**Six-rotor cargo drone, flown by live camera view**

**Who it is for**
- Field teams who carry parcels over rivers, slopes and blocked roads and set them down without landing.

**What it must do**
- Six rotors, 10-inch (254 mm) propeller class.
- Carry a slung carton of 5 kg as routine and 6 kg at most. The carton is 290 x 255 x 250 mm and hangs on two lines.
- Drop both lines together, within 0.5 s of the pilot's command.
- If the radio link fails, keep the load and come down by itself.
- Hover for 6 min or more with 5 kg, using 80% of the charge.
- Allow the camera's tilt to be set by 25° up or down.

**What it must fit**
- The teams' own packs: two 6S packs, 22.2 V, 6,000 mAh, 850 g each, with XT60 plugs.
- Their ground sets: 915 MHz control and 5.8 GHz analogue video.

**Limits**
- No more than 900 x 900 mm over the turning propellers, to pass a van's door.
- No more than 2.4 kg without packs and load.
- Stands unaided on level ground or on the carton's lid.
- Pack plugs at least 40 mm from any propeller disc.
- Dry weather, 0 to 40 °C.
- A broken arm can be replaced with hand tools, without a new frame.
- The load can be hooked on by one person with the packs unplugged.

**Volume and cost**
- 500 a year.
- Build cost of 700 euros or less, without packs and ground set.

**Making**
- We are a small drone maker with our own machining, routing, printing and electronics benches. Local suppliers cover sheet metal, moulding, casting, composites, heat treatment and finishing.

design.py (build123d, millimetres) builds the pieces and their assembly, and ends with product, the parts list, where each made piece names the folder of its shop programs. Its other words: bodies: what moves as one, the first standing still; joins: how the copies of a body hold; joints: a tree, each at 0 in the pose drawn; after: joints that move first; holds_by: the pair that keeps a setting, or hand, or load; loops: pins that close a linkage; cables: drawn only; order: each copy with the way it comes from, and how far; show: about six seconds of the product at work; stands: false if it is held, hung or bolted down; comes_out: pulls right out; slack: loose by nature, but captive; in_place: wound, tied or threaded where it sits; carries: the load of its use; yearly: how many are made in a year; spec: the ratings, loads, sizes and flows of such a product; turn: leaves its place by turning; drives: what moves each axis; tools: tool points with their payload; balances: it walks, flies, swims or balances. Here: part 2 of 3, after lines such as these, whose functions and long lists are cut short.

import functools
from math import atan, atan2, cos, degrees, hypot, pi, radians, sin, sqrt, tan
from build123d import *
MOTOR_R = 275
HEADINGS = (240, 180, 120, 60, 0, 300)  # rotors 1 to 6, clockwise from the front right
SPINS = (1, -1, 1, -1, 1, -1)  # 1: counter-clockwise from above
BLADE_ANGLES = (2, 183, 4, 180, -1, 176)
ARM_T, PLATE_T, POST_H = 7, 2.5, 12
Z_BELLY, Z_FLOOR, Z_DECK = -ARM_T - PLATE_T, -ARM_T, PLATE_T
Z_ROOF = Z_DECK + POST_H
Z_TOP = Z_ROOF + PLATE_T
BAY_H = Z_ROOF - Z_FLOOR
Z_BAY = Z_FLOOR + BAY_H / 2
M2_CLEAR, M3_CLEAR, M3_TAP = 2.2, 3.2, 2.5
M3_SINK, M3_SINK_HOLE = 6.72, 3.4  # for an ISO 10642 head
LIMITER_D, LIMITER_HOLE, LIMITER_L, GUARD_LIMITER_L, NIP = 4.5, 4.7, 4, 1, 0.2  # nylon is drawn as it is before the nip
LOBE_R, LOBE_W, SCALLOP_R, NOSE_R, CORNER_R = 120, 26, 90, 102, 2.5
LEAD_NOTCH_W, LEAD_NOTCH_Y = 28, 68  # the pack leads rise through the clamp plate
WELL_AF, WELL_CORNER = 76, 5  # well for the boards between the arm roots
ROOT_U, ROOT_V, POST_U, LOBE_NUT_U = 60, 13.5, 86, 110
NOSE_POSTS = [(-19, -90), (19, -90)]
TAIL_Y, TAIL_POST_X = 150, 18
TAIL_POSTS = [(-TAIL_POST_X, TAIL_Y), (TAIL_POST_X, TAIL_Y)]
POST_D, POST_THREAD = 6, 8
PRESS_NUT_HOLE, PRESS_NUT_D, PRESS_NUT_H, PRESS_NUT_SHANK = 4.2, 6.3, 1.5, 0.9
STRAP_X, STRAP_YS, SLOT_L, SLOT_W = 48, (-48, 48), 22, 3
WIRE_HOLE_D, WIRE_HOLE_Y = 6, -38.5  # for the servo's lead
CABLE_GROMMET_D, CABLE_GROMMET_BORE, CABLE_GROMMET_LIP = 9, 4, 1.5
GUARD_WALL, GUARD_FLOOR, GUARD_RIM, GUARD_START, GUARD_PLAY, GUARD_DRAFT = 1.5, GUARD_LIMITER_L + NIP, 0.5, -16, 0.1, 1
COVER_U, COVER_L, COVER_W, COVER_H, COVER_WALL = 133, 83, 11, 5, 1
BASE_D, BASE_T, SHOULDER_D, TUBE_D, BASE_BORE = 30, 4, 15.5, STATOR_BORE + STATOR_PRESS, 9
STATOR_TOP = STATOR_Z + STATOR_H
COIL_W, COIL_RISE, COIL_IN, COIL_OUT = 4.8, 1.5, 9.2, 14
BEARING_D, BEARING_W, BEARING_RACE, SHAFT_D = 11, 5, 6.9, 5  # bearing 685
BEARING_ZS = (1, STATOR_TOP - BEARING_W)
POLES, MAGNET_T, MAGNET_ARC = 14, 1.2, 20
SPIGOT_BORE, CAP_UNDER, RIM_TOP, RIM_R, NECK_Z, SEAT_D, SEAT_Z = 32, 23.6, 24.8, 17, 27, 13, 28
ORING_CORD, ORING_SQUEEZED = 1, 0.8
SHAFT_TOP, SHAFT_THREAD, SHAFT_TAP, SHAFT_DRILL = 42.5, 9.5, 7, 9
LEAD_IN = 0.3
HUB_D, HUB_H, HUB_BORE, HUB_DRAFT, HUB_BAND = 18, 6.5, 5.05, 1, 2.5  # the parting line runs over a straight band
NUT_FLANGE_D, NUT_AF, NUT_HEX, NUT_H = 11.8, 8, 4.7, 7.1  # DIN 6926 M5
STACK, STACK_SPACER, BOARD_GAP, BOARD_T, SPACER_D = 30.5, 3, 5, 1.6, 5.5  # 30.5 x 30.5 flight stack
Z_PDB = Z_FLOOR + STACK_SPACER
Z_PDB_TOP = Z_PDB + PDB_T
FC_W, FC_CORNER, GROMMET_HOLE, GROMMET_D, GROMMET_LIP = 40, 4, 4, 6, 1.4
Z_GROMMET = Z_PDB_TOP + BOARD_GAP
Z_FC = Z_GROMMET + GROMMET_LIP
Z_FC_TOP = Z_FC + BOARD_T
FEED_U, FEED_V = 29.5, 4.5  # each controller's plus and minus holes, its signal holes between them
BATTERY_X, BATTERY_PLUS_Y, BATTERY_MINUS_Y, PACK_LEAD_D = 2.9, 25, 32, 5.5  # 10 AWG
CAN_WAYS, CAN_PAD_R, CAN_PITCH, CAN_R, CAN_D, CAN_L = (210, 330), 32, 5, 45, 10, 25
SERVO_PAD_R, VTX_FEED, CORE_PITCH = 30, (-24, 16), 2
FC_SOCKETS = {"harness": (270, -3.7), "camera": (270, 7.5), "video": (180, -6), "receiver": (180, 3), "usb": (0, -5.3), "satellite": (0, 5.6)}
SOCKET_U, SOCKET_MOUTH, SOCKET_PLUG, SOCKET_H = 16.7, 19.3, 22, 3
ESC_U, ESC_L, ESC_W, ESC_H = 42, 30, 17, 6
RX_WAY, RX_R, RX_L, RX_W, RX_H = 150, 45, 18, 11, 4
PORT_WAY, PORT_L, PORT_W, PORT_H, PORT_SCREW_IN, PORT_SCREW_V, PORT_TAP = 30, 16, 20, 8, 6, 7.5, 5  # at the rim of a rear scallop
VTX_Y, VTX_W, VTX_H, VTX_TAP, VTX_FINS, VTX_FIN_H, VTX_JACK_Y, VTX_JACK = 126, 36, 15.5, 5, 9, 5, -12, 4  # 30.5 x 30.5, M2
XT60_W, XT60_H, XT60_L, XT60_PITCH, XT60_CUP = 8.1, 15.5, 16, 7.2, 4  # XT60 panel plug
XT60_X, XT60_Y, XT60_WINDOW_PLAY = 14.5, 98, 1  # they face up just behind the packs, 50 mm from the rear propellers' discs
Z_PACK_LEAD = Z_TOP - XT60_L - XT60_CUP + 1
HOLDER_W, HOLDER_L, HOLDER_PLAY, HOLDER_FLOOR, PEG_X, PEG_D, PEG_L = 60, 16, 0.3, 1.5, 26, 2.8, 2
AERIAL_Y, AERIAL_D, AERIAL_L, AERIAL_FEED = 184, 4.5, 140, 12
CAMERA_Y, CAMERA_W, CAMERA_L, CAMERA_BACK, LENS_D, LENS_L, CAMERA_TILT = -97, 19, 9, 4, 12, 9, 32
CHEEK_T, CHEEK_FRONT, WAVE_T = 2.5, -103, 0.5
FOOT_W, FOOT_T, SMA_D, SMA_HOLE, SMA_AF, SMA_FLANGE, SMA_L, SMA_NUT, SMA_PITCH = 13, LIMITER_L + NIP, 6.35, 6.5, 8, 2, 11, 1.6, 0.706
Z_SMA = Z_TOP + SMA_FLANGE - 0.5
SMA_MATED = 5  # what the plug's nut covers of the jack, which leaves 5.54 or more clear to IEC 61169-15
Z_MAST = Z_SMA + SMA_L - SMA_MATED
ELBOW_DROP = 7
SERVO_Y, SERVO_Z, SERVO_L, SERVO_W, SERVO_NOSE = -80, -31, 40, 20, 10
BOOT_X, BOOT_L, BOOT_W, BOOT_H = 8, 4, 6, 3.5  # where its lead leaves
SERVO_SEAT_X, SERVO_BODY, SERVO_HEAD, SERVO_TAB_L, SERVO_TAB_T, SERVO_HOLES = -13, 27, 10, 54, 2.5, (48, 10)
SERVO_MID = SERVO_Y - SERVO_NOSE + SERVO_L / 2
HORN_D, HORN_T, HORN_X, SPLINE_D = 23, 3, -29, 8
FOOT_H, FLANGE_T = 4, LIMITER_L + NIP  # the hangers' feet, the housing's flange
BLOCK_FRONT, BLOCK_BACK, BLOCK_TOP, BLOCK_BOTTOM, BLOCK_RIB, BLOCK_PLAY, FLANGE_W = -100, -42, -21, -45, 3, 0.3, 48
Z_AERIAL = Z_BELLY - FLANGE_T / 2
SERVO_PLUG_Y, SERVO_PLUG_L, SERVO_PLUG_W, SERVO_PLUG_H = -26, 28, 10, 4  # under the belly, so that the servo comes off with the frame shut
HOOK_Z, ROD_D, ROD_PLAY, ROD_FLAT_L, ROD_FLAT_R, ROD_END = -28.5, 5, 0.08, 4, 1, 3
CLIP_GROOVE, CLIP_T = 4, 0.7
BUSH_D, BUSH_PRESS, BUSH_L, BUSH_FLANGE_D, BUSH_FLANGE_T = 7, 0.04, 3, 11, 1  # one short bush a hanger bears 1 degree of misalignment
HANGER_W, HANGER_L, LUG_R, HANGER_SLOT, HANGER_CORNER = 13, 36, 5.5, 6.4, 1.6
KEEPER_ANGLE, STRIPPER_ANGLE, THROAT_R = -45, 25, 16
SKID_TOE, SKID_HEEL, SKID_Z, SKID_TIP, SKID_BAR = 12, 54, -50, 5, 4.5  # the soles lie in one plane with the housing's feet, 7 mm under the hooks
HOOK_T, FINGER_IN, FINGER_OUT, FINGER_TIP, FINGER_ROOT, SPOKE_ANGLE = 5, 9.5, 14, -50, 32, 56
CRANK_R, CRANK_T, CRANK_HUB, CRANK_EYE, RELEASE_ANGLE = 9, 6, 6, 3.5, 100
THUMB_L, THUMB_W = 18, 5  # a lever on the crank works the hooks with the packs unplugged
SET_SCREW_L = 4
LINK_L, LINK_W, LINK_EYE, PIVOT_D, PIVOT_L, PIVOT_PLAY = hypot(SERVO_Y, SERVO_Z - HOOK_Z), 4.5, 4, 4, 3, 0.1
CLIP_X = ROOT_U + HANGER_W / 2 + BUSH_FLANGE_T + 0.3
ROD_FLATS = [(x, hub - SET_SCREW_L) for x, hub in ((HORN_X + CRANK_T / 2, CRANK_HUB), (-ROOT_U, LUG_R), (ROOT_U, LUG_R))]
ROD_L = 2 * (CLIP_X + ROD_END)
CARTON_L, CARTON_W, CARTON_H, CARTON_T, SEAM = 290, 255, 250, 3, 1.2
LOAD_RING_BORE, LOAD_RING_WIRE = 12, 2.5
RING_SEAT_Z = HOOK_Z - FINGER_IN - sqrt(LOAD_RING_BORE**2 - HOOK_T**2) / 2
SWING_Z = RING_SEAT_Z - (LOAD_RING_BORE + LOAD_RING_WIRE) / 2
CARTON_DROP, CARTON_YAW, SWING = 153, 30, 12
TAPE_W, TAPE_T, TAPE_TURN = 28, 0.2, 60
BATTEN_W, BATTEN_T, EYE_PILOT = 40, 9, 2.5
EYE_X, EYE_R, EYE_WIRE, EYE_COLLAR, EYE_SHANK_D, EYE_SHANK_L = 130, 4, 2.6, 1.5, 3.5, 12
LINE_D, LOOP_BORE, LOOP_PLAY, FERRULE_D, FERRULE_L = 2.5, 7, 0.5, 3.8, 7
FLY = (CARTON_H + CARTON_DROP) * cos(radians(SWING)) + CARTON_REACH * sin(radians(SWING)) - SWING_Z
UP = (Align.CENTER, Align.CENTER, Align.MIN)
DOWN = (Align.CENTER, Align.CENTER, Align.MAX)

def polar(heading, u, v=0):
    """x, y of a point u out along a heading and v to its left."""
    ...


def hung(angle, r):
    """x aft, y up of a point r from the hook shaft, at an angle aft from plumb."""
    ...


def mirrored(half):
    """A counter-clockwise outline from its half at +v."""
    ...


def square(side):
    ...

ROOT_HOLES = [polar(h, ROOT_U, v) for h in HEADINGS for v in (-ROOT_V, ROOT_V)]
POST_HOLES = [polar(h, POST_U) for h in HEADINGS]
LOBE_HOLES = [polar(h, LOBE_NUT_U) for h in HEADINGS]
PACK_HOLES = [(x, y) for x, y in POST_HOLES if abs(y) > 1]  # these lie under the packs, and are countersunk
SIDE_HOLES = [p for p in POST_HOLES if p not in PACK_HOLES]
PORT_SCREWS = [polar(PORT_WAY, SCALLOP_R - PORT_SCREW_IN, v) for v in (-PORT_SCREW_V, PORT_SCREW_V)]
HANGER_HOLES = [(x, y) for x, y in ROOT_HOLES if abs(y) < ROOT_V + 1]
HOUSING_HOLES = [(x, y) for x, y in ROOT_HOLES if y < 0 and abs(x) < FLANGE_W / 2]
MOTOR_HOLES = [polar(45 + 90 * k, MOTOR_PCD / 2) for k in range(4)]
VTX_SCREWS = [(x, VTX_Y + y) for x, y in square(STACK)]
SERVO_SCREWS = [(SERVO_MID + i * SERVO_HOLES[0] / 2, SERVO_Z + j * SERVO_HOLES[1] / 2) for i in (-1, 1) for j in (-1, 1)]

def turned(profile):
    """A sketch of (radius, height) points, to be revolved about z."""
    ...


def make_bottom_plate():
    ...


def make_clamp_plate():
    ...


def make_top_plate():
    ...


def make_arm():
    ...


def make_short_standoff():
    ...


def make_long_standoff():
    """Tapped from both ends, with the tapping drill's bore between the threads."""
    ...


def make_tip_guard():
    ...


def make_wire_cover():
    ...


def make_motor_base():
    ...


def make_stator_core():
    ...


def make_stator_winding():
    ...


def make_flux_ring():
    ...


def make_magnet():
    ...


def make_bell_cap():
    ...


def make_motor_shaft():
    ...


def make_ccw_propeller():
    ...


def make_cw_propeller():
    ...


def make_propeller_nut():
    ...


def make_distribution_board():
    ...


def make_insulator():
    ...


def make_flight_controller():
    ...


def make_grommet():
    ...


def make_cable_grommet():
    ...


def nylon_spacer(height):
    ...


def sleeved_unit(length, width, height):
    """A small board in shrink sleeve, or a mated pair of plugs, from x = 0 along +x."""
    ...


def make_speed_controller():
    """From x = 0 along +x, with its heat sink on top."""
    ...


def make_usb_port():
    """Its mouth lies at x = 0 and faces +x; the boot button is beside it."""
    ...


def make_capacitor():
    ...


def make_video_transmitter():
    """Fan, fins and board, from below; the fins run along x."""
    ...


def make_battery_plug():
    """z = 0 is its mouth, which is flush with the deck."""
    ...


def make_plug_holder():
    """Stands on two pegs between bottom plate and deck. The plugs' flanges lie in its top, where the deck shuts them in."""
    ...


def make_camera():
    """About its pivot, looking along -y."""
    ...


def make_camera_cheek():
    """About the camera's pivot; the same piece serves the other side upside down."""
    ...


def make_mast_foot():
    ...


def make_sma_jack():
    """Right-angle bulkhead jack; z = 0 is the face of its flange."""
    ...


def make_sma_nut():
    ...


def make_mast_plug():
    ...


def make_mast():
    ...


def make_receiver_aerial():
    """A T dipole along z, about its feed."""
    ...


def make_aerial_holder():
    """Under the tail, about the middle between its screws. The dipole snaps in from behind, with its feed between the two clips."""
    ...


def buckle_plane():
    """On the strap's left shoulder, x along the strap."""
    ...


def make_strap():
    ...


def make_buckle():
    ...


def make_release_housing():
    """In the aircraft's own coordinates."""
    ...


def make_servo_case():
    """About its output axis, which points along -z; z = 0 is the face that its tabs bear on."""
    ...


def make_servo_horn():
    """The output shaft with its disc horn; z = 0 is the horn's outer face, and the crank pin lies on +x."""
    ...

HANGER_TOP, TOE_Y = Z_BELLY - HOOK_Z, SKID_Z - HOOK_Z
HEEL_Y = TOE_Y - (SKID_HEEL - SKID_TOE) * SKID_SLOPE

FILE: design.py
HANGER_CORNERS = [hung(STRIPPER_ANGLE, LUG_R), hung(STRIPPER_ANGLE, THROAT_R), (SKID_TOE, TOE_Y), (SKID_HEEL, HEEL_Y), (SKID_HEEL, HEEL_Y + SKID_TIP),
                  (HANGER_L / 2, HANGER_TOP - FOOT_H), (HANGER_L / 2, HANGER_TOP), (-HANGER_L / 2, HANGER_TOP), (-HANGER_L / 2, HANGER_TOP - FOOT_H),
                  hung(KEEPER_ANGLE, THROAT_R), hung(KEEPER_ANGLE, LUG_R)]


def hanger_outline():
    """Foot, throat and skid; the skid is a triangle of bars."""
    with BuildSketch() as profile:
        with BuildLine():
            Polyline(*HANGER_CORNERS)
            ThreePointArc(HANGER_CORNERS[-1], (0, -LUG_R), HANGER_CORNERS[0])
        make_face()
        fillet([v for v in profile.vertices() if v.Y < HANGER_TOP], HANGER_CORNER)
        with BuildSketch(mode=Mode.SUBTRACT) as window:
            Polygon((SKID_TOE, TOE_Y), (SKID_HEEL + SKID_TIP, HEEL_Y), (SKID_TOE, HANGER_TOP), align=None)
            offset(amount=-SKID_BAR)
            fillet(window.vertices(), 2 * HANGER_CORNER)
    return profile.sketch


def make_hanger():
    """About the hook shaft; x points aft and y up. Both cheeks are bored, so that one piece serves both sides: the outer one takes the bush."""
    under = HANGER_TOP - FOOT_H
    with BuildPart() as hanger:
        extrude(hanger_outline(), HANGER_W / 2, both=True)
        Hole(BUSH_D / 2)
        chamfer([e for e in hanger.edges().filter_by(GeomType.CIRCLE) if abs(e.radius - BUSH_D / 2) < 0.01], LEAD_IN)
        with Locations((0, under, 0)):
            Box(3 * SKID_HEEL, SKID_HEEL, HANGER_SLOT, align=(Align.CENTER, Align.MAX, Align.CENTER), mode=Mode.SUBTRACT)
        with Locations(Plane.XZ.offset(-under)):
            with Locations((-ROOT_V, 0), (ROOT_V, 0)):
                Cylinder(M3_CLEAR / 2, FOOT_H, align=DOWN, mode=Mode.SUBTRACT)
    return hanger.part


def make_bush():
    """z = 0 is the face that its flange bears on."""
    r, outside = ROD_D / 2, (BUSH_D + BUSH_PRESS) / 2
    with BuildPart() as bush:
        revolve(turned([(r, -BUSH_L), (outside - LEAD_IN, -BUSH_L), (outside, LEAD_IN - BUSH_L), (outside, 0), (BUSH_FLANGE_D / 2, 0), (BUSH_FLANGE_D / 2, BUSH_FLANGE_T),
                        (r + LEAD_IN, BUSH_FLANGE_T), (r, BUSH_FLANGE_T - LEAD_IN)]), Axis.Z)
    return bush.part


CRANK_ANGLE = 90 - RELEASE_ANGLE / 2  # from aft toward up, with the hooks shut
FLAT_ANGLE = 180  # the shaft's three flats then face forward, where a key reaches their set screws
BORE_MOUTH = ROD_D + 1  # leads the shaft into hooks and crank


def make_hook():
    """About the hook shaft, shut; x points aft and y up. The finger is an arc about the shaft, so the load can't turn it. Shut, it leaves both of the hanger's screws free."""
    with BuildPart() as hook:
        with BuildSketch() as outline:
            with BuildLine():
                ThreePointArc(hung(FINGER_TIP, FINGER_OUT), hung(0, FINGER_OUT), hung(SPOKE_ANGLE, FINGER_OUT))
                TangentArc(hung(FINGER_TIP, FINGER_IN), hung(FINGER_TIP, FINGER_OUT), tangent=polar(FINGER_TIP + 180, 1))
                ThreePointArc(hung(FINGER_TIP, FINGER_IN), hung(0, FINGER_IN), hung(FINGER_ROOT, FINGER_IN))
                Line(hung(FINGER_ROOT, FINGER_IN), hung(FINGER_ROOT, LUG_R))
                back = SPOKE_ANGLE + 65
                ThreePointArc(hung(FINGER_ROOT, LUG_R), hung(-90, LUG_R), hung(back, LUG_R))
                Line(hung(back, LUG_R), hung(SPOKE_ANGLE, FINGER_OUT))
            make_face()
            for corner in (hung(FINGER_ROOT, FINGER_IN), hung(FINGER_ROOT, LUG_R), hung(SPOKE_ANGLE, FINGER_OUT)):
                fillet(outline.vertices().sort_by_distance(corner)[0], 1.5)
        extrude(amount=HOOK_T)
        with Locations((0, 0, HOOK_T)):
            CounterSinkHole(ROD_D / 2, BORE_MOUTH / 2, counter_sink_angle=90)
        with Locations(Plane((0, 0, HOOK_T / 2), z_dir=polar(FLAT_ANGLE, 1))):
            Cylinder(1.5, LUG_R, align=UP, mode=Mode.SUBTRACT)
    return hook.part


def make_hook_shaft():
    """Along z, with its flats toward +x; it is round where it runs. The link bends it at the crank, so it is hardened, and its flats end in radii."""
    with BuildPart() as shaft:
        Cylinder((ROD_D - ROD_PLAY) / 2, ROD_L)
        chamfer(shaft.edges().filter_by(GeomType.CIRCLE), LEAD_IN)
        with BuildSketch(*[Plane.XY.offset(z) for z in (CLIP_X, -CLIP_X - CLIP_T - 0.05)]):  # grooves to DIN 6799
            Circle(ROD_D)
            Circle(CLIP_GROOVE / 2, mode=Mode.SUBTRACT)
        extrude(amount=CLIP_T + 0.05, mode=Mode.SUBTRACT)
        with BuildSketch(Plane.XZ):
            with Locations(*[(height, z) for z, height in ROD_FLATS]):
                RectangleRounded(ROD_D, ROD_FLAT_L + 2 * ROD_FLAT_R, ROD_FLAT_R, align=(Align.MIN, Align.CENTER))
        extrude(amount=ROD_D, both=True, mode=Mode.SUBTRACT)
    return shaft.part


def make_crank():
    """About the hook shaft, with its pin on +x and its thumb lever toward -y."""
    with BuildPart() as crank:
        with BuildSketch():
            lean = 90 - degrees(atan((CRANK_HUB - CRANK_EYE) / sqrt(CRANK_R**2 - (CRANK_HUB - CRANK_EYE) ** 2)))
            Circle(CRANK_HUB)
            with Locations((CRANK_R, 0)):
                Circle(CRANK_EYE)
            Polygon(*mirrored([polar(lean, CRANK_HUB), tuple(Vector(polar(lean, CRANK_EYE)) + Vector(CRANK_R, 0))[:2]]), align=None)
            with Locations((0, -THUMB_L / 2)):
                SlotOverall(THUMB_L, THUMB_W, rotation=90)
        extrude(amount=CRANK_T)
        fillet([e for e in crank.edges().filter_by(Axis.Z) if abs(abs(e.center().X) - THUMB_W / 2) < 0.01 and -CRANK_HUB < e.center().Y < 0], 2)
        with Locations((0, 0, CRANK_T)):
            CounterSinkHole(ROD_D / 2, BORE_MOUTH / 2, counter_sink_angle=90)
        with Locations((CRANK_R, 0)):
            Hole(1.5)
        with Locations(Plane((0, 0, CRANK_T / 2), z_dir=polar(FLAT_ANGLE - CRANK_ANGLE, 1))):
            Cylinder(1.5, CRANK_HUB, align=UP, mode=Mode.SUBTRACT)
    return crank.part


def make_link():
    with BuildPart() as link:
        with BuildSketch() as outline:
            with Locations((0, 0), (LINK_L, 0)):
                Circle(LINK_EYE)
            Rectangle(LINK_L, LINK_W, align=(Align.MIN, Align.CENTER))
            fillet([v for v in outline.vertices() if abs(abs(v.Y) - LINK_W / 2) < 0.01], 3)
        extrude(amount=PLATE_T)
        with Locations((0, 0), (LINK_L, 0)):
            Hole((PIVOT_D + PIVOT_PLAY) / 2)
    return link.part


def make_shoulder_screw():
    """z = 0 is the end of its shoulder."""
    with BuildPart() as screw:
        Cylinder(1.5, HORN_T, align=DOWN)
        Cylinder(PIVOT_D / 2, PIVOT_L, align=UP)
        with Locations((0, 0, PIVOT_L)):
            Cylinder(3, 2, align=UP)
        with BuildSketch(Plane.XY.offset(PIVOT_L + 2)):
            RegularPolygon(1, 6, major_radius=False)
        extrude(amount=-1.5, mode=Mode.SUBTRACT)
    return screw.part


# ======== Load: z = 0 is the carton's upper face

def make_carton():
    with BuildPart() as carton:
        Box(CARTON_L, CARTON_W, CARTON_H, align=DOWN)
        fillet(carton.edges().filter_by(Axis.X).group_by(Axis.Z)[-1], CARTON_T - 1)
        with Locations((0, 0, -CARTON_H / 2)):
            Box(CARTON_L - 2 * CARTON_T, CARTON_W - 2 * CARTON_T, CARTON_H - 2 * CARTON_T, mode=Mode.SUBTRACT)
        with Locations((0, 0, -CARTON_T / 2), (0, 0, CARTON_T / 2 - CARTON_H)):  # seams between the flaps
            Box(CARTON_L, SEAM, CARTON_T, mode=Mode.SUBTRACT)
        with Locations((0, 0, -CARTON_T - SEAM / 2), (0, 0, CARTON_T + SEAM / 2 - CARTON_H)):  # gaps under the flaps' ends
            Box(CARTON_L, CARTON_W - 2 * CARTON_T, SEAM, mode=Mode.SUBTRACT)
        with Locations((-CARTON_L / 2, CARTON_T + SEAM / 2 - CARTON_W / 2, -CARTON_H / 2)):  # edge of the glued lap
            Box(CARTON_T, SEAM, CARTON_H - 2 * CARTON_T, mode=Mode.SUBTRACT)
        with Locations((-EYE_X, 0), (EYE_X, 0)):
            Cylinder(EYE_SHANK_D / 2 + 0.25, CARTON_T, align=DOWN, mode=Mode.SUBTRACT)
    return carton.part


def tape(pierced):
    with BuildPart() as strip:
        with Locations((0, 0, TAPE_T)):
            Box(CARTON_L + 2 * TAPE_T, TAPE_W, TAPE_TURN, align=DOWN)
        Box(CARTON_L, TAPE_W, TAPE_TURN, align=DOWN, mode=Mode.SUBTRACT)
        if pierced:
            with Locations((-EYE_X, 0), (EYE_X, 0)):
                Hole(EYE_SHANK_D / 2 + 0.25)
    return strip.part


def make_batten():
    with BuildPart() as batten:
        Box(CARTON_L - 3 * CARTON_T, BATTEN_W, BATTEN_T, align=DOWN)
        with Locations((-EYE_X, 0), (EYE_X, 0)):
            Hole(EYE_PILOT / 2)
    return batten.part


EYE_H = EYE_COLLAR + EYE_R + EYE_WIRE / 4
LOOP_R = (LOOP_BORE + LINE_D) / 2


def make_screw_eye():
    with BuildPart() as eye:
        Cylinder(EYE_SHANK_D / 2, EYE_SHANK_L, align=DOWN)
        Cylinder(EYE_R + 0.5, EYE_COLLAR, align=UP)
        with Locations((0, 0, EYE_H)):
            Torus(EYE_R, EYE_WIRE / 2, rotation=(90, 0, 0))
    return eye.part


def sling():
    """One line, with the load's swing axis as the x axis: its upper loop's plane, its length, and the headings of the eye and the lower loop."""
    eye = Vector(*polar(CARTON_YAW, EYE_X), TAPE_T + EYE_H - CARTON_DROP)
    down = Vector(0, eye.Y, eye.Z).normalized()
    way = (eye - Vector(ROOT_U, 0, 0)).normalized()
    loop = Vector(ROOT_U, 0, 0) + way * ((LOOP_BORE - LOAD_RING_WIRE) / 2 - LOOP_PLAY)
    plane = Plane(loop, x_dir=down.cross(Vector(1, 0, 0)), z_dir=way)
    across = way.cross(Vector(0, 0, 1))
    return plane, (eye - loop).length - (EYE_R - EYE_WIRE / 2 + LOOP_BORE / 2), degrees(atan2(way.Y, way.X)), degrees(atan2(across.dot(plane.y_dir), across.dot(plane.x_dir)))


LINE_PLANE, LINE_L, EYE_HEADING, LINE_TWIST = sling()


def make_load_ring():
    with BuildPart() as welded:
        Torus((LOAD_RING_BORE + LOAD_RING_WIRE) / 2, LOAD_RING_WIRE / 2, rotation=(90, 0, 0))
    return welded.part


def make_sling_line():
    with BuildPart() as line:
        Torus(LOOP_R, LINE_D / 2, rotation=(90, 0, 0))
        with Locations(Pos(0, 0, LINE_L) * Rot(0, 0, LINE_TWIST)):
            Torus(LOOP_R, LINE_D / 2, rotation=(90, 0, 0))
        with Locations((0, 0, LINE_L / 2)):
            Cylinder(LINE_D / 2, LINE_L - 2 * LOOP_R - FERRULE_L)
        with Locations((0, 0, LOOP_R), (0, 0, LINE_L - LOOP_R - FERRULE_L)):
            Cylinder(FERRULE_D / 2, FERRULE_L, align=UP)
    return line.part


# ======== Standard parts

def screw(d, length, head_d, head_h, key, domed=False):
    with BuildPart() as part:
        Cylinder(head_d / 2, head_h, align=UP)
        if domed:
            fillet(part.edges().sort_by(Axis.Z)[-1], head_h * 0.8)
        Cylinder(d / 2, length, align=DOWN)
        with BuildSketch(Plane.XY.offset(head_h)):
            RegularPolygon(key / 2, 6, major_radius=False)
        extrude(amount=-head_h * 0.6, mode=Mode.SUBTRACT)
    return part.part


def button_screw(length):
    return screw(3, length, 5.7, 1.65, 2, domed=True)


def countersunk_screw(length):
    with BuildPart() as part:
        Cone(1.5, M3_SINK / 2, M3_SINK / 2 - 1.5, align=DOWN)
        Cylinder(1.5, length, align=DOWN)
        with BuildSketch():
            RegularPolygon(1, 6, major_radius=False)
        extrude(amount=-1.1, mode=Mode.SUBTRACT)
    return part.part


def ring(bore, outside, height):
    with BuildPart() as part:
        Cylinder(outside / 2, height, align=UP)
        Hole(bore / 2)
    return part.part


def make_press_nut():
    with BuildPart() as nut:
        Cylinder(PRESS_NUT_D / 2, PRESS_NUT_H, align=UP)
        Cylinder(PRESS_NUT_HOLE / 2, PRESS_NUT_SHANK, align=DOWN)
        Hole(1.5)
    return nut.part


def make_stack_nut():
    with BuildPart() as nut:
        with BuildSketch():
            RegularPolygon(5.5 / 2, 6, major_radius=False)
        extrude(amount=2.4)
        Cylinder(2.6, 4, align=UP)
        Hole(1.5)
    return nut.part


def make_o_ring():
    with BuildPart() as seal:
        Torus((SHAFT_D + ORING_CORD) / 2, ORING_CORD / 2)
    return seal.part


def make_e_clip():
    with BuildPart() as clip:
        Cylinder(4.5, CLIP_T, align=UP)
        Hole(CLIP_GROOVE / 2)
        Box(5, CLIP_GROOVE - 0.6, CLIP_T, align=(Align.MIN, Align.CENTER, Align.MIN), mode=Mode.SUBTRACT)
    return clip.part


def make_set_screw():
    with BuildPart() as grub:
        Cylinder(1.5, SET_SCREW_L, align=DOWN)
    return grub.part


# ======== Places

AIR = Pos(0, 0, FLY)
FLIP = Rot(180, 0, 0)
ARMS = [AIR * Rot(0, 0, h) for h in HEADINGS]
MOTORS = [arm * Pos(MOTOR_R, 0, 0) for arm in ARMS]
ROTORS = [motor * Rot(0, 0, angle - h) for motor, angle, h in zip(MOTORS, BLADE_ANGLES, HEADINGS)]
LOAD = AIR * Pos(0, 0, SWING_Z) * Rot(-SWING, 0, 0)
CARTON = LOAD * Pos(0, 0, -CARTON_DROP) * Rot(0, 0, CARTON_YAW)
CAMERA = AIR * Pos(0, CAMERA_Y, Z_BAY)
PIN_Y, PIN_Z = polar(CRANK_ANGLE, CRANK_R)
LINK_X = HORN_X - (PIVOT_L + PLATE_T) / 2


def across(x, y, z, turn=0):
    """Places a piece with its z along the aircraft's x and its x aft, then turned upward."""
    return AIR * Pos(x, y, z) * Plane.YZ.location * Rot(0, 0, turn)


def on(points, z, turn=Location()):
    return [AIR * Pos(x, y, z) * turn for x, y in points]


if __name__ == "__main__":
    arm, guard, cover = make_arm(), make_tip_guard(), make_wire_cover()
    short_post, long_post, press_nut = make_short_standoff(), make_long_standoff(), make_press_nut()
    base, core, winding, flux_ring, magnet = make_motor_base(), make_stator_core(), make_stator_winding(), make_flux_ring(), make_magnet()
    cap, shaft, o_ring, prop_nut = make_bell_cap(), make_motor_shaft(), make_o_ring(), make_propeller_nut()
    ccw, cw = make_ccw_propeller(), make_cw_propeller()
    inner_race, outer_race, washer = ring(SHAFT_D, BEARING_RACE, BEARING_W), ring(BEARING_RACE + 0.4, BEARING_D, BEARING_W), ring(M3_CLEAR, 7, 0.5)
    m3x6, m3x8, m3x12, m3x14, m3x16, m3x18, m3x22 = (button_screw(length) for length in (6, 8, 12, 14, 16, 18, 22))
    cap_screw, m2x6, tapping = screw(3, 12, 5.5, 3, 2.5), screw(2, 6, 3.8, 2, 1.5), screw(2.9, 9.5, 5.5, 2.4, 2, domed=True)
    low_spacer, high_spacer, grommet, stack_nut = nylon_spacer(STACK_SPACER), nylon_spacer(BOARD_GAP), make_grommet(), make_stack_nut()
    esc, capacitor, plug, cheek = make_speed_controller(), make_capacitor(), make_battery_plug(), make_camera_cheek()
    strap, buckle, hanger, hook, clip, pivot = make_strap(), make_buckle(), make_hanger(), make_hook(), make_e_clip(), make_shoulder_screw()
    load_ring, line, eye, wave_washer = make_load_ring(), make_sling_line(), make_screw_eye(), ring(M2_CLEAR, 5, WAVE_T)
    limiter, guard_limiter = ring(M3_CLEAR, LIMITER_D, LIMITER_L), ring(M3_CLEAR, LIMITER_D, GUARD_LIMITER_L)
    sunk_screw, set_screw, bush = countersunk_screw(8), make_set_screw(), make_bush()
    plain_holes = [p for p in ROOT_HOLES if p not in HANGER_HOLES + HOUSING_HOLES]

    assembly = Compound(children=[
        AIR * Pos(0, 0, Z_BELLY) * make_bottom_plate(),  # Bottom plate-1
        AIR * make_clamp_plate(),  # Clamp plate-1
        AIR * Pos(0, 0, Z_ROOF) * make_top_plate(),  # Top plate-1
        *[place * Pos(0, 0, -ARM_T) * arm for place in ARMS],  # Arm
        *[place * press_nut for place in on(ROOT_HOLES + LOBE_HOLES, Z_DECK)],  # Press nut
        *[place * m3x14 for place in on(plain_holes + LOBE_HOLES, Z_BELLY, FLIP)],  # Arm screw
        *[place * m3x16 for place in on(POST_HOLES, Z_BELLY, FLIP)],  # Standoff screw
        *[place * m3x18 for place in on(HANGER_HOLES, Z_BELLY - FOOT_H, FLIP) + on(HOUSING_HOLES, Z_BELLY - FLANGE_T, FLIP)],  # Long arm screw
        *[place * limiter for place in on(HOUSING_HOLES + NOSE_POSTS + TAIL_POSTS, Z_BELLY, FLIP) + on(TAIL_POSTS, Z_TOP)],  # Screw sleeve
        AIR * Pos(0, WIRE_HOLE_Y, Z_BELLY - CABLE_GROMMET_LIP) * make_cable_grommet(),  # Cable grommet-1
        *[place * short_post for place in on(POST_HOLES, Z_DECK)],  # Short standoff
        *[place * long_post for place in on(NOSE_POSTS + TAIL_POSTS, Z_FLOOR)],  # Long standoff
        *[place * m3x12 for place in on(NOSE_POSTS, Z_BELLY - FLANGE_T, FLIP)],  # Nose screw
        *[place * m3x12 for place in on(TAIL_POSTS, Z_BELLY - FLANGE_T, FLIP)],  # Tail screw
        *[place * m3x8 for place in on(SIDE_HOLES + NOSE_POSTS, Z_TOP)],  # Deck screw
        *[place * sunk_screw for place in on(PACK_HOLES, Z_TOP)],  # Flush deck screw
        *[place * Pos(COVER_U, 0, COVER_H / 2) * cover for place in ARMS],  # Wire cover
        *[place * Pos(0, 0, -ARM_T - GUARD_FLOOR) * guard for place in MOTORS],  # Tip guard
        *[place * Pos(u, v, -ARM_T) * FLIP * guard_limiter for place in MOTORS for u, v in MOTOR_HOLES],  # Guard sleeve
        *[place * Pos(u, v, -ARM_T - GUARD_LIMITER_L) * FLIP * m3x12 for place in MOTORS for u, v in MOTOR_HOLES],  # Motor screw
        *[place * base for place in MOTORS],  # Motor base
        *[place * core for place in MOTORS],  # Stator core
        *[place * winding for place in MOTORS],  # Stator winding
        *[place * Pos(0, 0, z) * outer_race for place in MOTORS for z in BEARING_ZS],  # Bearing outer ring
        *[place * Pos(0, 0, z) * inner_race for place in ROTORS for z in BEARING_ZS],  # Bearing inner ring
        *[place * shaft for place in ROTORS],  # Motor shaft
        *[place * cap for place in ROTORS],  # Bell cap
        *[place * flux_ring for place in ROTORS],  # Flux ring
        *[place * Rot(0, 0, 360 * k / POLES) * magnet for place in ROTORS for k in range(POLES)],  # Magnet
        *[place * Pos(0, 0, STATOR_TOP + ORING_SQUEEZED / 2) * o_ring for place in ROTORS],  # O-ring
        *[place * Pos(0, 0, BEARING_ZS[0] - 0.5) * washer for place in ROTORS],  # Shaft washer
        *[place * Pos(0, 0, BEARING_ZS[0] - 0.5) * FLIP * m3x6 for place in ROTORS],  # Shaft screw
        *[place * Pos(0, 0, SEAT_Z) * ccw for place in ROTORS[::2]],  # CCW propeller
        *[place * Pos(0, 0, SEAT_Z) * cw for place in ROTORS[1::2]],  # CW propeller
        *[place * Pos(0, 0, SEAT_Z + HUB_H) * prop_nut for place in ROTORS],  # Propeller nut
        *[place * m3x22 for place in on(square(STACK), Z_BELLY, FLIP)],  # Stack screw
        AIR * Pos(0, 0, Z_FLOOR) * make_insulator(),  # Insulator-1
        *[place * low_spacer for place in on(square(STACK), Z_FLOOR)],  # Lower spacer
        AIR * Pos(0, 0, Z_PDB) * make_distribution_board(),  # Distribution board-1
        *[place * high_spacer for place in on(square(STACK), Z_PDB_TOP)],  # Upper spacer
        *[place * grommet for place in on(square(STACK), Z_GROMMET)],  # Grommet
        AIR * Pos(0, 0, Z_FC) * make_flight_controller(),  # Flight controller-1
        *[place * stack_nut for place in on(square(STACK), Z_FC_TOP + GROMMET_LIP)],  # Stack nut
        *[place * Pos(ESC_U, 0, Z_DECK) * esc for place in ARMS],  # Speed controller
        *[AIR * Rot(0, 0, way) * Pos(CAN_R, 0, Z_DECK + CAN_D / 2) * Rot(0, 90, 0) * capacitor for way in CAN_WAYS],  # Capacitor
        AIR * Rot(0, 0, PORT_WAY) * Pos(SCALLOP_R, 0, Z_DECK) * make_usb_port(),  # USB port-1
        *[place * m2x6 for place in on(PORT_SCREWS, 0, FLIP)],  # Port screw
        AIR * Rot(0, 0, RX_WAY) * Pos(RX_R, 0, Z_DECK) * sleeved_unit(RX_L, RX_W, RX_H),  # Receiver-1
        AIR * Pos(0, TAIL_Y, Z_AERIAL) * make_aerial_holder(),  # Aerial holder-1
        across(0, AERIAL_Y, Z_AERIAL) * make_receiver_aerial(),  # Receiver aerial-1
        AIR * Pos(0, VTX_Y, Z_FLOOR) * make_video_transmitter(),  # Video transmitter-1
        *[place * m2x6 for place in on(VTX_SCREWS, Z_BELLY, FLIP)],  # Transmitter screw
        AIR * Pos(0, XT60_Y, Z_FLOOR) * make_plug_holder(),  # Plug holder-1
        *[AIR * Pos(side * XT60_X, XT60_Y, Z_TOP) * Rot(0, 0, 90 - 90 * side) * plug for side in (-1, 1)],  # Battery plug
        CAMERA * make_camera(),  # Camera-1
        *[CAMERA * Rot(0, turn, 0) * cheek for turn in (0, 180)],  # Camera cheek
        *[CAMERA * Rot(0, turn, 0) * Pos(0, 0, CAMERA_W / 2 + CHEEK_T) * wave_washer for turn in (90, -90)],  # Wave washer
        *[CAMERA * Rot(0, turn, 0) * Pos(0, 0, CAMERA_W / 2 + CHEEK_T + WAVE_T) * m2x6 for turn in (90, -90)],  # Camera screw
        AIR * Pos(0, TAIL_Y, Z_TOP) * make_mast_foot(),  # Mast foot-1
        *[place * cap_screw for place in on(TAIL_POSTS, Z_TOP + FOOT_T)],  # Mast screw
        AIR * Pos(0, TAIL_Y, Z_SMA) * make_sma_jack(),  # SMA jack-1
        AIR * Pos(0, TAIL_Y, Z_TOP + FOOT_T) * make_sma_nut(),  # SMA nut-1
        AIR * Pos(0, TAIL_Y, Z_MAST) * make_mast_plug(),  # Mast plug-1
        AIR * Pos(0, TAIL_Y, Z_MAST) * make_mast(),  # Mast-1
        *[AIR * Pos(0, y, Z_TOP) * strap for y in STRAP_YS],  # Strap

        *[AIR * Pos(0, y, Z_TOP) * buckle_plane().location * buckle for y in STRAP_YS],  # Buckle
        AIR * make_release_housing(),  # Release housing-1
        across(SERVO_SEAT_X, SERVO_Y, SERVO_Z) * make_servo_case(),  # Servo case-1
        across(HORN_X, SERVO_Y, SERVO_Z, CRANK_ANGLE) * make_servo_horn(),  # Servo horn-1
        AIR * Pos(0, SERVO_PLUG_Y, Z_BELLY - SERVO_PLUG_H) * Rot(0, 0, 90) * sleeved_unit(SERVO_PLUG_L, SERVO_PLUG_W, SERVO_PLUG_H),  # Servo plug-1
        *[across(SERVO_SEAT_X - SERVO_TAB_T, y, z) * FLIP * tapping for y, z in SERVO_SCREWS],  # Servo screw
        *[across(x, 0, HOOK_Z) * hanger for x in (-ROOT_U, ROOT_U)],  # Hanger
        *[across(side * (ROOT_U + HANGER_W / 2), 0, HOOK_Z) * Rot(90 - 90 * side, 0, 0) * bush for side in (-1, 1)],  # Bush
        *[across(x - HOOK_T / 2, 0, HOOK_Z) * hook for x in (-ROOT_U, ROOT_U)],  # Hook
        across(0, 0, HOOK_Z, FLAT_ANGLE) * make_hook_shaft(),  # Hook shaft-1
        *[across(x, 0, HOOK_Z, FLAT_ANGLE) * clip for x in (-CLIP_X - CLIP_T, CLIP_X)],  # E-clip
        across(HORN_X, 0, HOOK_Z, CRANK_ANGLE) * make_crank(),  # Crank-1
        *[across(x, 0, HOOK_Z, FLAT_ANGLE) * Pos(height + SET_SCREW_L, 0, 0) * Rot(0, 90, 0) * set_screw for x, height in ROD_FLATS],  # Set screw
        across(LINK_X, SERVO_Y + PIN_Y, SERVO_Z + PIN_Z, degrees(atan2(HOOK_Z - SERVO_Z, -SERVO_Y))) * make_link(),  # Link-1
        *[across(HORN_X, y + PIN_Y, z + PIN_Z) * FLIP * pivot for y, z in ((SERVO_Y, SERVO_Z), (0, HOOK_Z))],  # Shoulder screw
        *[AIR * Pos(x, 0, RING_SEAT_Z) * load_ring for x in (-ROOT_U, ROOT_U)],  # Load ring
        *[LOAD * Rot(0, 0, turn) * LINE_PLANE.location * line for turn in (180, 0)],  # Sling line
        *[CARTON * Pos(x, 0, TAPE_T) * Rot(0, 0, EYE_HEADING - CARTON_YAW) * eye for x in (-EYE_X, EYE_X)],  # Screw eye
        CARTON * make_carton(),  # Carton-1
        CARTON * Pos(0, 0, -CARTON_T) * make_batten(),  # Batten-1
        CARTON * tape(pierced=True),  # Top tape-1
        CARTON * Pos(0, 0, -CARTON_H) * FLIP * tape(pierced=False),  # Bottom tape-1
    ])


# ======== Product

ROTOR_NUMBERS = range(1, 7)
EAST, WEST, AFT, FORE, ABOVE, BELOW = [1, 0, 0], [-1, 0, 0], [0, 1, 0], [0, -1, 0], [0, 0, 1], [0, 0, -1]


def copies(name, count, first=1):
    return [f"{name}-{k}" for k in range(first, first + count)]


def share(name, each, n):
    """The copies that belong to rotor n."""
    return copies(name, each, each * (n - 1) + 1)


def propeller_of(n):
    return f"{'CCW' if SPINS[n - 1] > 0 else 'CW'} propeller-{(n + 1) // 2}"


def spot(x, y, z):
    return [x, y, z + FLY]


def put(names, way=None, travel=40):
    names = [names] if isinstance(names, str) else names
    return {"put": names, "from": way, "travel": travel} if way else {"put": names}


def made(folder, material, finish):
    return {"folder": folder, "material": material, "finish": finish}


def unit(name, material, finish, grams, **more):
    return {"bought": name, "material": material, "finish": finish, "grams": grams, **more}


def black_screw(name):
    return {"bought": name, "finish": "blackened steel"}


def thread(male, d, pitch, start, end):
    return {"male": male, "d": d, "pitch": pitch, "from": list(start), "to": list(end)}


def tapped(points, start, end, d=3, pitch=0.5):
    return [thread(False, d, pitch, (x, y, start), (x, y, end)) for x, y in points]


def set_screw_thread(angle, hub, thickness):
    return [thread(False, 3, 0.5, (*polar(angle, hub), thickness / 2), (*polar(angle, ROD_D / 2), thickness / 2))]


def cable(d, colour, points, heading=0):
    """points: (place, direction) on the frame, in the coordinates of a heading; a third item names another body."""
    turn = lambda p: [*polar(heading, p[0], p[1]), p[2]]
    return {"d": d, "finish": f"{colour} rubber", "through": [[body[0] if body else "frame", spot(*turn(p)), turn(way)] for p, way, *body in points]}


def phase_leads(heading):
    start, z_out, z_cover, side, pitch = ESC_U + ESC_L, Z_DECK + ESC_H / 2, COVER_H / 2, 5.5, 2.95
    along = lambda v: [((COVER_U - 1, v, z_cover), EAST), ((COVER_U + COVER_L + 1, v, z_cover), EAST), ((MOTOR_R - COIL_OUT - 0.2, v, z_cover), EAST)]
    outer = [[((start, k * side, z_out), EAST), ((LOBE_NUT_U + 3, k * side, z_out), EAST), *along(k * pitch)] for k in (-1, 1)]
    middle = [((start, 0.5, z_out + 1), EAST), ((POST_U, side - 0.7, z_out + 3.2), EAST), ((LOBE_NUT_U, 0, z_out + 3.2), EAST), *along(0)]
    return [cable(2.8, "black", points, heading) for points in (*outer, middle)]


def controller_leads(heading):
    drop = lambda v, below, u=FEED_U: [((ESC_U, v, Z_DECK + ESC_H - below), WEST), ((u, v, Z_PDB_TOP), BELOW)]
    return [cable(3.2, "red", drop(FEED_V, 2), heading), cable(3.2, "black", drop(-FEED_V, 2), heading),
            cable(1, "white", drop(0, 1.5, FEED_U - CORE_PITCH / 2), heading), cable(1, "black", drop(0, 3.5, FEED_U + CORE_PITCH / 2), heading)]


def battery_leads(side):
    """Each leaves its solder cup sideways, climbs through the clamp plate's notch, and drops into the distribution board."""
    def lead(pin, notch_x, crest_x, crest_z, y):
        x = side * (XT60_X + pin * XT60_PITCH / 2)
        return [((x, XT60_Y, Z_PACK_LEAD), FORE), ((x, XT60_Y - HOLDER_L / 2, Z_PACK_LEAD), FORE), ((side * notch_x, LEAD_NOTCH_Y, Z_DECK + 3.3), (-side * 0.15, -1, 0.1)),
                ((side * crest_x, y + 12, crest_z), FORE), ((side * BATTERY_X, y, Z_PDB_TOP), BELOW)]
    return [cable(PACK_LEAD_D, "red", lead(-1, 4, BATTERY_X, 10, BATTERY_PLUS_Y)), cable(PACK_LEAD_D, "black", lead(1, 10.5, 8, 6, BATTERY_MINUS_Y))]


def capacitor_leads(way):
    return [cable(0.8, "grey", [((CAN_R, v, Z_DECK + CAN_D / 2), WEST), ((CAN_PAD_R, v, Z_PDB_TOP), BELOW)], way) for v in (-CAN_PITCH / 2, CAN_PITCH / 2)]


def cores(d, colours, points):
    """Cores side by side. points: (place, direction, step from core to core); a fourth item names another body."""
    core = lambda k: [(tuple(Vector(p) + Vector(step) * (k - (len(colours) - 1) / 2)), way, *body) for p, way, step, *body in points]
    return [cable(d, colour, core(k)) for k, colour in enumerate(colours)]


def level(place, heading):
    """A point of cores that lie side by side and run level along a heading."""
    return (place, (*polar(heading, 1), 0), (*polar(heading - 90, 1), 0))


def socket(name, board_top=Z_FC_TOP):
    """From a socket's mouth to the back of its plug."""
    way, v = FC_SOCKETS[name]
    return [level((*polar(way, u, v), board_top + SOCKET_H / 2), way) for u in (SOCKET_MOUTH, SOCKET_PLUG)]


def harness():
    """Eleven cores in a half circle from board to board."""
    way, v = FC_SOCKETS["harness"]
    bend, upper = (Z_FC_TOP - Z_PDB_TOP) / 2, socket("harness")
    lower = [(place, tuple(-Vector(ahead)), step) for place, ahead, step in socket("harness", Z_PDB_TOP)[::-1]]
    return cores(0.8, ("black", "red", *["grey"] * 9), [*upper, ((*polar(way, SOCKET_PLUG + bend, v), Z_PDB_TOP + SOCKET_H / 2 + bend), BELOW, upper[0][2]), *lower])


def signal_leads():
    z_high, z_receiver, z_transmitter, z_pigtail = Z_ROOF - 2.6, Z_DECK + RX_H / 2, Z_FLOOR + VTX_H - 2, Z_SMA - ELBOW_DROP
    pad_step, servo_step, servo_colours = (CORE_PITCH, 0), (1.3, 0), ("brown", "red", "orange")
    z_plug, plug_back, beside_holder = Z_BELLY - SERVO_PLUG_H / 2, SERVO_PLUG_Y + SERVO_PLUG_L, -HOLDER_W / 2 - 3
    to_transmitter = lambda z, y: [level((-11, 44, z), 90), level((-20, 74, z), 115), level((beside_holder, XT60_Y, z - 3), 90), level((-VTX_W / 2, y, z_transmitter), 0)]
    return [
        *harness(),
        *cores(0.9, ("black", "red", "yellow"), [*socket("camera"), level((5, -40, z_high - 1), 265), level((1, -66, z_high - 4), 270),
                                                 (*level((0, CAMERA_Y + CAMERA_L / 2 + CAMERA_BACK, Z_BAY + 2), 270), "camera")]),
        *cores(0.9, ("black", "red", "white", "green"), [*socket("receiver"), level((-32, 8, z_high - 1), 95), level((*polar(RX_WAY, RX_R), z_receiver), RX_WAY)]),
        *cores(0.8, ("black", "red", "white", "green", "orange", "blue", "yellow"), [*socket("usb"), level((32, 7, z_high - 1), 85), level((*polar(PORT_WAY, WELL_AF / 2 + 12), z_high - 3), PORT_WAY),
                                                                                      level((*polar(PORT_WAY, SCALLOP_R - PORT_L), Z_DECK + PORT_H / 2), PORT_WAY)]),
        *cores(0.9, ("black", "yellow", "white"), [*socket("video"), level((-27, 12, z_high - 1), 90), level((-19, 25, z_high), 45), *to_transmitter(z_high, VTX_Y - 4)]),
        *cores(1.2, ("black", "red"), [((*VTX_FEED, Z_PDB_TOP), ABOVE, pad_step), level((-17, 26, z_high - 2), 50), *to_transmitter(z_high - 1.5, VTX_Y - 9)]),
        *cores(1.2, servo_colours, [((0, -SERVO_PAD_R, Z_PDB_TOP), ABOVE, pad_step), ((0, (WIRE_HOLE_Y - SERVO_PAD_R) / 2, Z_PDB_TOP + 4.5), FORE, servo_step),
                                    ((0, WIRE_HOLE_Y, Z_PDB_TOP), BELOW, servo_step), ((0, WIRE_HOLE_Y, z_plug), BELOW, servo_step),
                                    ((0, WIRE_HOLE_Y + 4, z_plug - 4), AFT, servo_step), ((0, SERVO_PLUG_Y, z_plug), AFT, servo_step)]),
        *cores(1.2, servo_colours, [((0, plug_back, z_plug), AFT, servo_step), ((1, plug_back + 5, z_plug - 5), BELOW, servo_step), ((2, plug_back, z_plug - 10), FORE, servo_step),
                                    ((BOOT_X, BLOCK_BACK + 1, SERVO_Z), FORE, servo_step), ((BOOT_X, SERVO_MID + SERVO_L / 2 + BOOT_L, SERVO_Z), FORE, servo_step)]),
        cable(1.2, "black", [level(place, way)[:2] for place, way in (  # coaxial
            ((*polar(RX_WAY, RX_R + RX_L), z_receiver), RX_WAY), ((-66, 52, z_high - 3), 80), ((-50, 85, z_high), 50), ((-35, 116, z_high), 75), ((-25, TAIL_Y, 2), 70))]
              + [((0, AERIAL_Y, Z_AERIAL + 3.5), BELOW)]),
        cable(2, "black", [((VTX_JACK / 2, VTX_Y + VTX_JACK_Y, Z_FLOOR + VTX_H + VTX_JACK / 2), EAST), ((12, VTX_Y - 2, z_pigtail), AFT), ((0, TAIL_Y - 2.75, z_pigtail), AFT)]),  # coaxial
    ]


def motor_steps(n):
    (outer_low, outer_high), (inner_low, inner_high) = share("Bearing outer ring", 2, n), share("Bearing inner ring", 2, n)
    return [
        # The fourteen magnets are too thin for a gripper, and are pushed in together from a ring magazine
        # The finished bell is spun on a balancer and trimmed to G6.3 with epoxy putty inside its spigot; the putty isn't drawn
        {"group": f"bell {n}", "steps": [put(f"Bell cap-{n}"), put(f"Motor shaft-{n}", BELOW), put(f"Flux ring-{n}", BELOW), put(share("Magnet", POLES, n), BELOW), put(f"O-ring-{n}", BELOW)]},
        {"group": f"stator {n}", "steps": [put(f"Motor base-{n}"), put([outer_low, inner_low], BELOW), put([outer_high, inner_high], ABOVE), put([f"Stator core-{n}", f"Stator winding-{n}"], ABOVE)]},
        put(f"@stator {n}", ABOVE), put(f"@bell {n}", ABOVE), put(f"Shaft washer-{n}", BELOW), put(f"Shaft screw-{n}", BELOW),
    ]


LAMINATE = "phenolic laminate"
FILLED_NYLON = "PA6-GF30"
CARBON, BLACK, ANODISED = "#1d1e20 plastic", "#141414 plastic", "black anodised aluminium"
STATOR = "wound stator 3115, 12 teeth, 900 rpm/V, 65 A peak"
SERVO = "standard servo 6 V 2.0 N m, 2.2 A stalled, metal gears, with disc horn"
MAST = "5.8 GHz circularly polarised antenna, 130 mm, SMA"
STRAP = "hook-and-loop battery strap 20 x 400 with steel buckle"
PARCEL = "taped shipping carton with lifting batten"
ROTOR_PIECES = ("Motor shaft", "Bell cap", "Flux ring", "O-ring", "Shaft washer", "Shaft screw", "Propeller nut")
PARCEL_COPIES = ["Carton-1", "Batten-1", "Top tape-1", "Bottom tape-1"]


def spun(turns):
    return {f"rotor {n}": 360 * turns for n in ROTOR_NUMBERS}


product = {
    "name": "Six-rotor FPV cargo drone",
    "yearly": 500,
    "pieces": {
        "Bottom plate": made("bottom_plate", LAMINATE, CARBON),
        "Clamp plate": made("clamp_plate", LAMINATE, CARBON),
        "Top plate": made("top_plate", LAMINATE, CARBON),
        "Arm": made("arm", LAMINATE, CARBON),
        "Short standoff": {**made("short_standoff", "aluminium 6061-T6", ANODISED), "threads": tapped([(0, 0)], 0, POST_H)},
        "Long standoff": {**made("long_standoff", "aluminium 6061-T6", ANODISED), "threads": tapped([(0, 0)], 0, POST_THREAD) + tapped([(0, 0)], BAY_H - POST_THREAD, BAY_H)},
        "Wire cover": made("wire_cover", "PVC", "#2a2b2c plastic"),
        "Tip guard": made("tip_guard", "TPU", BLACK),
        "Motor base": {**made("motor_base", "aluminium 7075-T6", ANODISED), "threads": tapped(MOTOR_HOLES, 0, BASE_T)},
        "Motor shaft": {**made("motor_shaft", "stainless steel 420", "stainless steel"),
                        "threads": [thread(True, SHAFT_D, 0.8, (0, 0, SHAFT_TOP), (0, 0, SHAFT_TOP - SHAFT_THREAD)), *tapped([(0, 0)], BEARING_ZS[0], BEARING_ZS[0] + SHAFT_TAP)]},
        "Bell cap": made("bell_cap", "aluminium 7075-T6", ANODISED),
        "Flux ring": made("flux_ring", "mild steel S235", "#18181a paint"),
        "CCW propeller": made("ccw_propeller", FILLED_NYLON, "#2c2c2e plastic"),
        "CW propeller": made("cw_propeller", FILLED_NYLON, "#2c2c2e plastic"),
        "Distribution board": made("distribution_board", "FR4", "black plastic"),
        "Flight controller": made("flight_controller", "FR4", "black plastic"),
        "Plug holder": made("plug_holder", "PA12", BLACK),
        "Insulator": made("insulator", "PET", BLACK),
        "Aerial holder": made("aerial_holder", "PA12", BLACK),
        "Camera cheek": made("camera_cheek", "PA12", BLACK),
        "Mast foot": made("mast_foot", "PA12", BLACK),
        "Release housing": made("release_housing", "PA12", BLACK),
        "Hanger": made("hanger", "aluminium 6061-T6", ANODISED),
        "Hook": {**made("hook", "stainless steel 304", "stainless steel"), "threads": set_screw_thread(FLAT_ANGLE, LUG_R, HOOK_T)},
        "Hook shaft": made("hook_shaft", "stainless steel 420", "stainless steel"),
        "Crank": {**made("crank", "aluminium 6061-T6", ANODISED), "threads": tapped([(CRANK_R, 0)], 0, CRANK_T) + set_screw_thread(FLAT_ANGLE - CRANK_ANGLE, CRANK_HUB, CRANK_T)},
        "Link": made("link", LAMINATE, CARBON),
        "Press nut": {"bought": "CLINCH M3"},
        "Arm screw": black_screw("ISO7380 M3x14"),
        "Standoff screw": black_screw("ISO7380 M3x16"),
        "Long arm screw": black_screw("ISO7380 M3x18"),
        "Nose screw": black_screw("ISO7380 M3x12"),
        "Tail screw": black_screw("ISO7380 M3x12"),
        "Deck screw": black_screw("ISO7380 M3x8"),
        "Flush deck screw": black_screw("ISO10642 M3x8"),
        "Port screw": black_screw("ISO4762 M2x6"),
        "Motor screw": black_screw("ISO7380 M3x12"),
        "Shaft screw": black_screw("ISO7380 M3x6"),
        "Stack screw": black_screw("ISO7380 M3x22"),
        "Mast screw": black_screw("ISO4762 M3x12"),
        "Transmitter screw": black_screw("ISO4762 M2x6"),
        "Camera screw": black_screw("ISO4762 M2x6"),
        "Servo screw": {"bought": "TAPPING 2.9x9.5"},
        "Set screw": {"bought": "ISO4026 M3x4"},
        "Stack nut": {"bought": "ISO10511 M3"},
        "Shaft washer": {"bought": "ISO7089 M3"},
        "Wave washer": {"bought": "DIN137 M2"},
        "E-clip": {"bought": "DIN6799 4"},
        "O-ring": {"bought": "ORING 5x1"},
        "Bearing inner ring": {"bought": "BEARING 685"},
        "Bearing outer ring": {"bought": "BEARING 685"},
        "Stator core": unit(STATOR, "electrical steel M270-35A", "#4c7a3c paint", 41),
        "Stator winding": unit(STATOR, "copper", "copper", 21),
        "Magnet": unit("arc magnet N52SH 15 x 5.9 x 1.2", "neodymium", "nickel", 0.8),
        "Propeller nut": unit("nylon-insert flange lock nut DIN 6926 M5", "steel", "zinc steel", 2.2, threads=tapped([(0, 0)], 0, NUT_H, SHAFT_D, 0.8)),
        "Shoulder screw": unit("shoulder screw 4 x 3, M3", "stainless steel", "stainless steel", 0.9, threads=[thread(True, 3, 0.5, (0, 0, 0), (0, 0, -HORN_T))]),
        "Screw sleeve": unit("spacer sleeve 3.2 x 4.5 x 4", "stainless steel", "stainless steel", 0.25),
        "Guard sleeve": unit("spacer sleeve 3.2 x 4.5 x 1", "stainless steel", "stainless steel", 0.06),
        "Bush": unit("self-lubricating plastic flanged bush 5 x 7 x 4", "acetal (POM)", "#3a3a3c plastic", 0.2),
        "Cable grommet": unit("grommet for a 6 mm hole in 2.5 mm plate, bore 4", "rubber", "black rubber", 0.2),
        "Servo plug": unit("servo extension lead's keyed three-pin socket, with the servo's plug in it", "PA6", BLACK, 1.5),
        "Lower spacer": unit("nylon hex spacer M3 x 3", "PA6", "black plastic", 0.1, threads=tapped([(0, 0)], 0, STACK_SPACER)),
        "Upper spacer": unit("nylon hex spacer M3 x 5", "PA6", "black plastic", 0.1, threads=tapped([(0, 0)], 0, BOARD_GAP)),
        "Grommet": unit("flight controller grommet M3", "silicone", "blue rubber", 0.1),
        "Speed controller": unit("brushless speed controller 80 A, 3 to 6S, with finned heat sink", "aluminium", ANODISED, 18),
        "Capacitor": unit("low-ESR capacitor 1000 uF 35 V", "aluminium", "#23305a plastic", 3),
        "USB port": unit("USB-C extender for flight controllers, 5 V, with boot button and buzzer", "ABS", BLACK, 4,
                         threads=tapped([(-PORT_SCREW_IN, v) for v in (-PORT_SCREW_V, PORT_SCREW_V)], 0, PORT_TAP, 2, 0.4)),
        "Receiver": unit("915 MHz receiver 5 V, in shrink sleeve", "FR4", "#202428 plastic", 2),
        "Receiver aerial": unit("915 MHz T dipole", "PVC", BLACK, 4),
        "Video transmitter": unit("5.8 GHz video transmitter 3 W, 7 to 36 V, with heat sink and 25 mm fan", "aluminium", ANODISED, 26, threads=tapped(square(STACK), 0, VTX_TAP, 2, 0.4)),
        "Battery plug": unit("XT60 male panel plug with flange, 60 A, 180 A peak", "PA6", BLACK, 4.5),
        "Camera": unit("19 mm FPV camera 1800 TVL, 5 V", "ABS", BLACK, 8, threads=[thread(False, 2, 0.4, (k * CAMERA_W / 2, 0, 0), (k * (CAMERA_W / 2 - 4.5), 0, 0)) for k in (-1, 1)]),
        "SMA jack": unit("SMA bulkhead jack with an 11 mm barrel, right angle, on a pigtail", "brass", "brass", 4, threads=[thread(True, SMA_D, SMA_PITCH, (0, 0, 0), (0, 0, SMA_L))]),
        "SMA nut": unit("SMA nut 1/4-36", "brass", "brass", 0.3, threads=tapped([(0, 0)], 0, SMA_NUT, SMA_D, SMA_PITCH)),
        "Mast plug": unit(MAST, "brass", "brass", 2, threads=tapped([(0, 0)], 0, SMA_MATED, SMA_D, SMA_PITCH)),
        "Mast": unit(MAST, "PC-ABS", BLACK, 12),
        "Strap": unit(STRAP, "fabric", "#232323 fabric", 6),
        "Buckle": unit(STRAP, "steel", "zinc steel", 1.6),
        "Servo case": unit(SERVO, "PA6-GF30", BLACK, 53),
        "Servo horn": unit(SERVO, "aluminium", ANODISED, 7, threads=tapped([polar(90 * k, CRANK_R) for k in range(4)], 0, HORN_T)),
        "Load ring": unit("welded ring 12 x 2.5", "stainless steel", "stainless steel", 1.8),
        "Sling line": unit("coated wire rope 2.5 mm, 2 kN, with two ferrules that are crimped once it is threaded", "steel", "#2e2e2a plastic", 5),
        "Screw eye": unit("collared screw eye 3.5 x 12", "steel", "blackened steel", 2.6, threads=[thread(True, EYE_SHANK_D, -1.5, (0, 0, 0), (0, 0, -EYE_SHANK_L))]),
        "Carton": unit(PARCEL, "card", "#c49662 paint", 270, prop=True),
        "Batten": unit(PARCEL, "plywood", "plywood", 55),
        "Top tape": unit(PARCEL, "PP", "#b98c52 plastic", 1, prop=True),
        "Bottom tape": unit(PARCEL, "PP", "#b98c52 plastic", 1, prop=True),
    },
    "bodies": {
        "frame": ["Bottom plate-1"],
        **{f"rotor {n}": [f"{name}-{n}" for name in ROTOR_PIECES] + share("Magnet", POLES, n) + share("Bearing inner ring", 2, n) + [propeller_of(n)] for n in ROTOR_NUMBERS},
        "camera": ["Camera-1", *copies("Camera screw", 2)],
        "horn": ["Servo horn-1", "Shoulder screw-1"],
        "link": ["Link-1"],
        "hooks": ["Hook shaft-1", "Crank-1", "Shoulder screw-2", *copies("Set screw", 3), *copies("Hook", 2), *copies("E-clip", 2)],
        "rings": copies("Load ring", 2),
        "load": PARCEL_COPIES + copies("Sling line", 2) + copies("Screw eye", 2),
    },
    "joins": [
        *[[nut, "Clamp plate-1", "press"] for nut in copies("Press nut", 18)],
        *[join for n in ROTOR_NUMBERS for join in (
            [f"Stator core-{n}", f"Motor base-{n}", "press"], [f"Bell cap-{n}", f"Motor shaft-{n}", "press"], [f"Flux ring-{n}", f"Bell cap-{n}", "glue"],
            *[[race, f"Motor base-{n}", "press"] for race in share("Bearing outer ring", 2, n)],
            *[[magnet, f"Flux ring-{n}", "glue"] for magnet in share("Magnet", POLES, n)])],
        *[[share("Bearing inner ring", 2, n)[1], f"Motor shaft-{n}", "press"] for n in ROTOR_NUMBERS],
        *[[can, "Clamp plate-1", "glue"] for can in copies("Capacitor", 2)],
        *[[f"Bush-{k}", f"Hanger-{k}", "press"] for k in (1, 2)],
        ["Receiver aerial-1", "Aerial holder-1", "snap"],
        *[[f"Wire cover-{n}", f"Arm-{n}", "glue"] for n in ROTOR_NUMBERS],
        *[[part, "Clamp plate-1", "glue"] for part in ("Receiver-1", *copies("Speed controller", 6))],
        ["Servo plug-1", "Bottom plate-1", "glue"], ["Insulator-1", "Bottom plate-1", "glue"],
        *[[f"Shaft screw-{n}", f"Motor shaft-{n}", "glue"] for n in ROTOR_NUMBERS],
        *[[bolt, f"Motor base-{n}", "glue"] for n in ROTOR_NUMBERS for bolt in share("Motor screw", 4, n)],
        ["Shoulder screw-1", "Servo horn-1", "glue"], ["Shoulder screw-2", "Crank-1", "glue"], ["Set screw-1", "Crank-1", "glue"],
        ["Set screw-2", "Hook-1", "glue"], ["Set screw-3", "Hook-2", "glue"],
        *[[strap, "Top plate-1", "tie"] for strap in copies("Strap", 2)],  # looped through two slots and shut on their own hook tape
        *[[f"Sling line-{k}", f"Screw eye-{k}", "linked"] for k in (1, 2)],
    ],
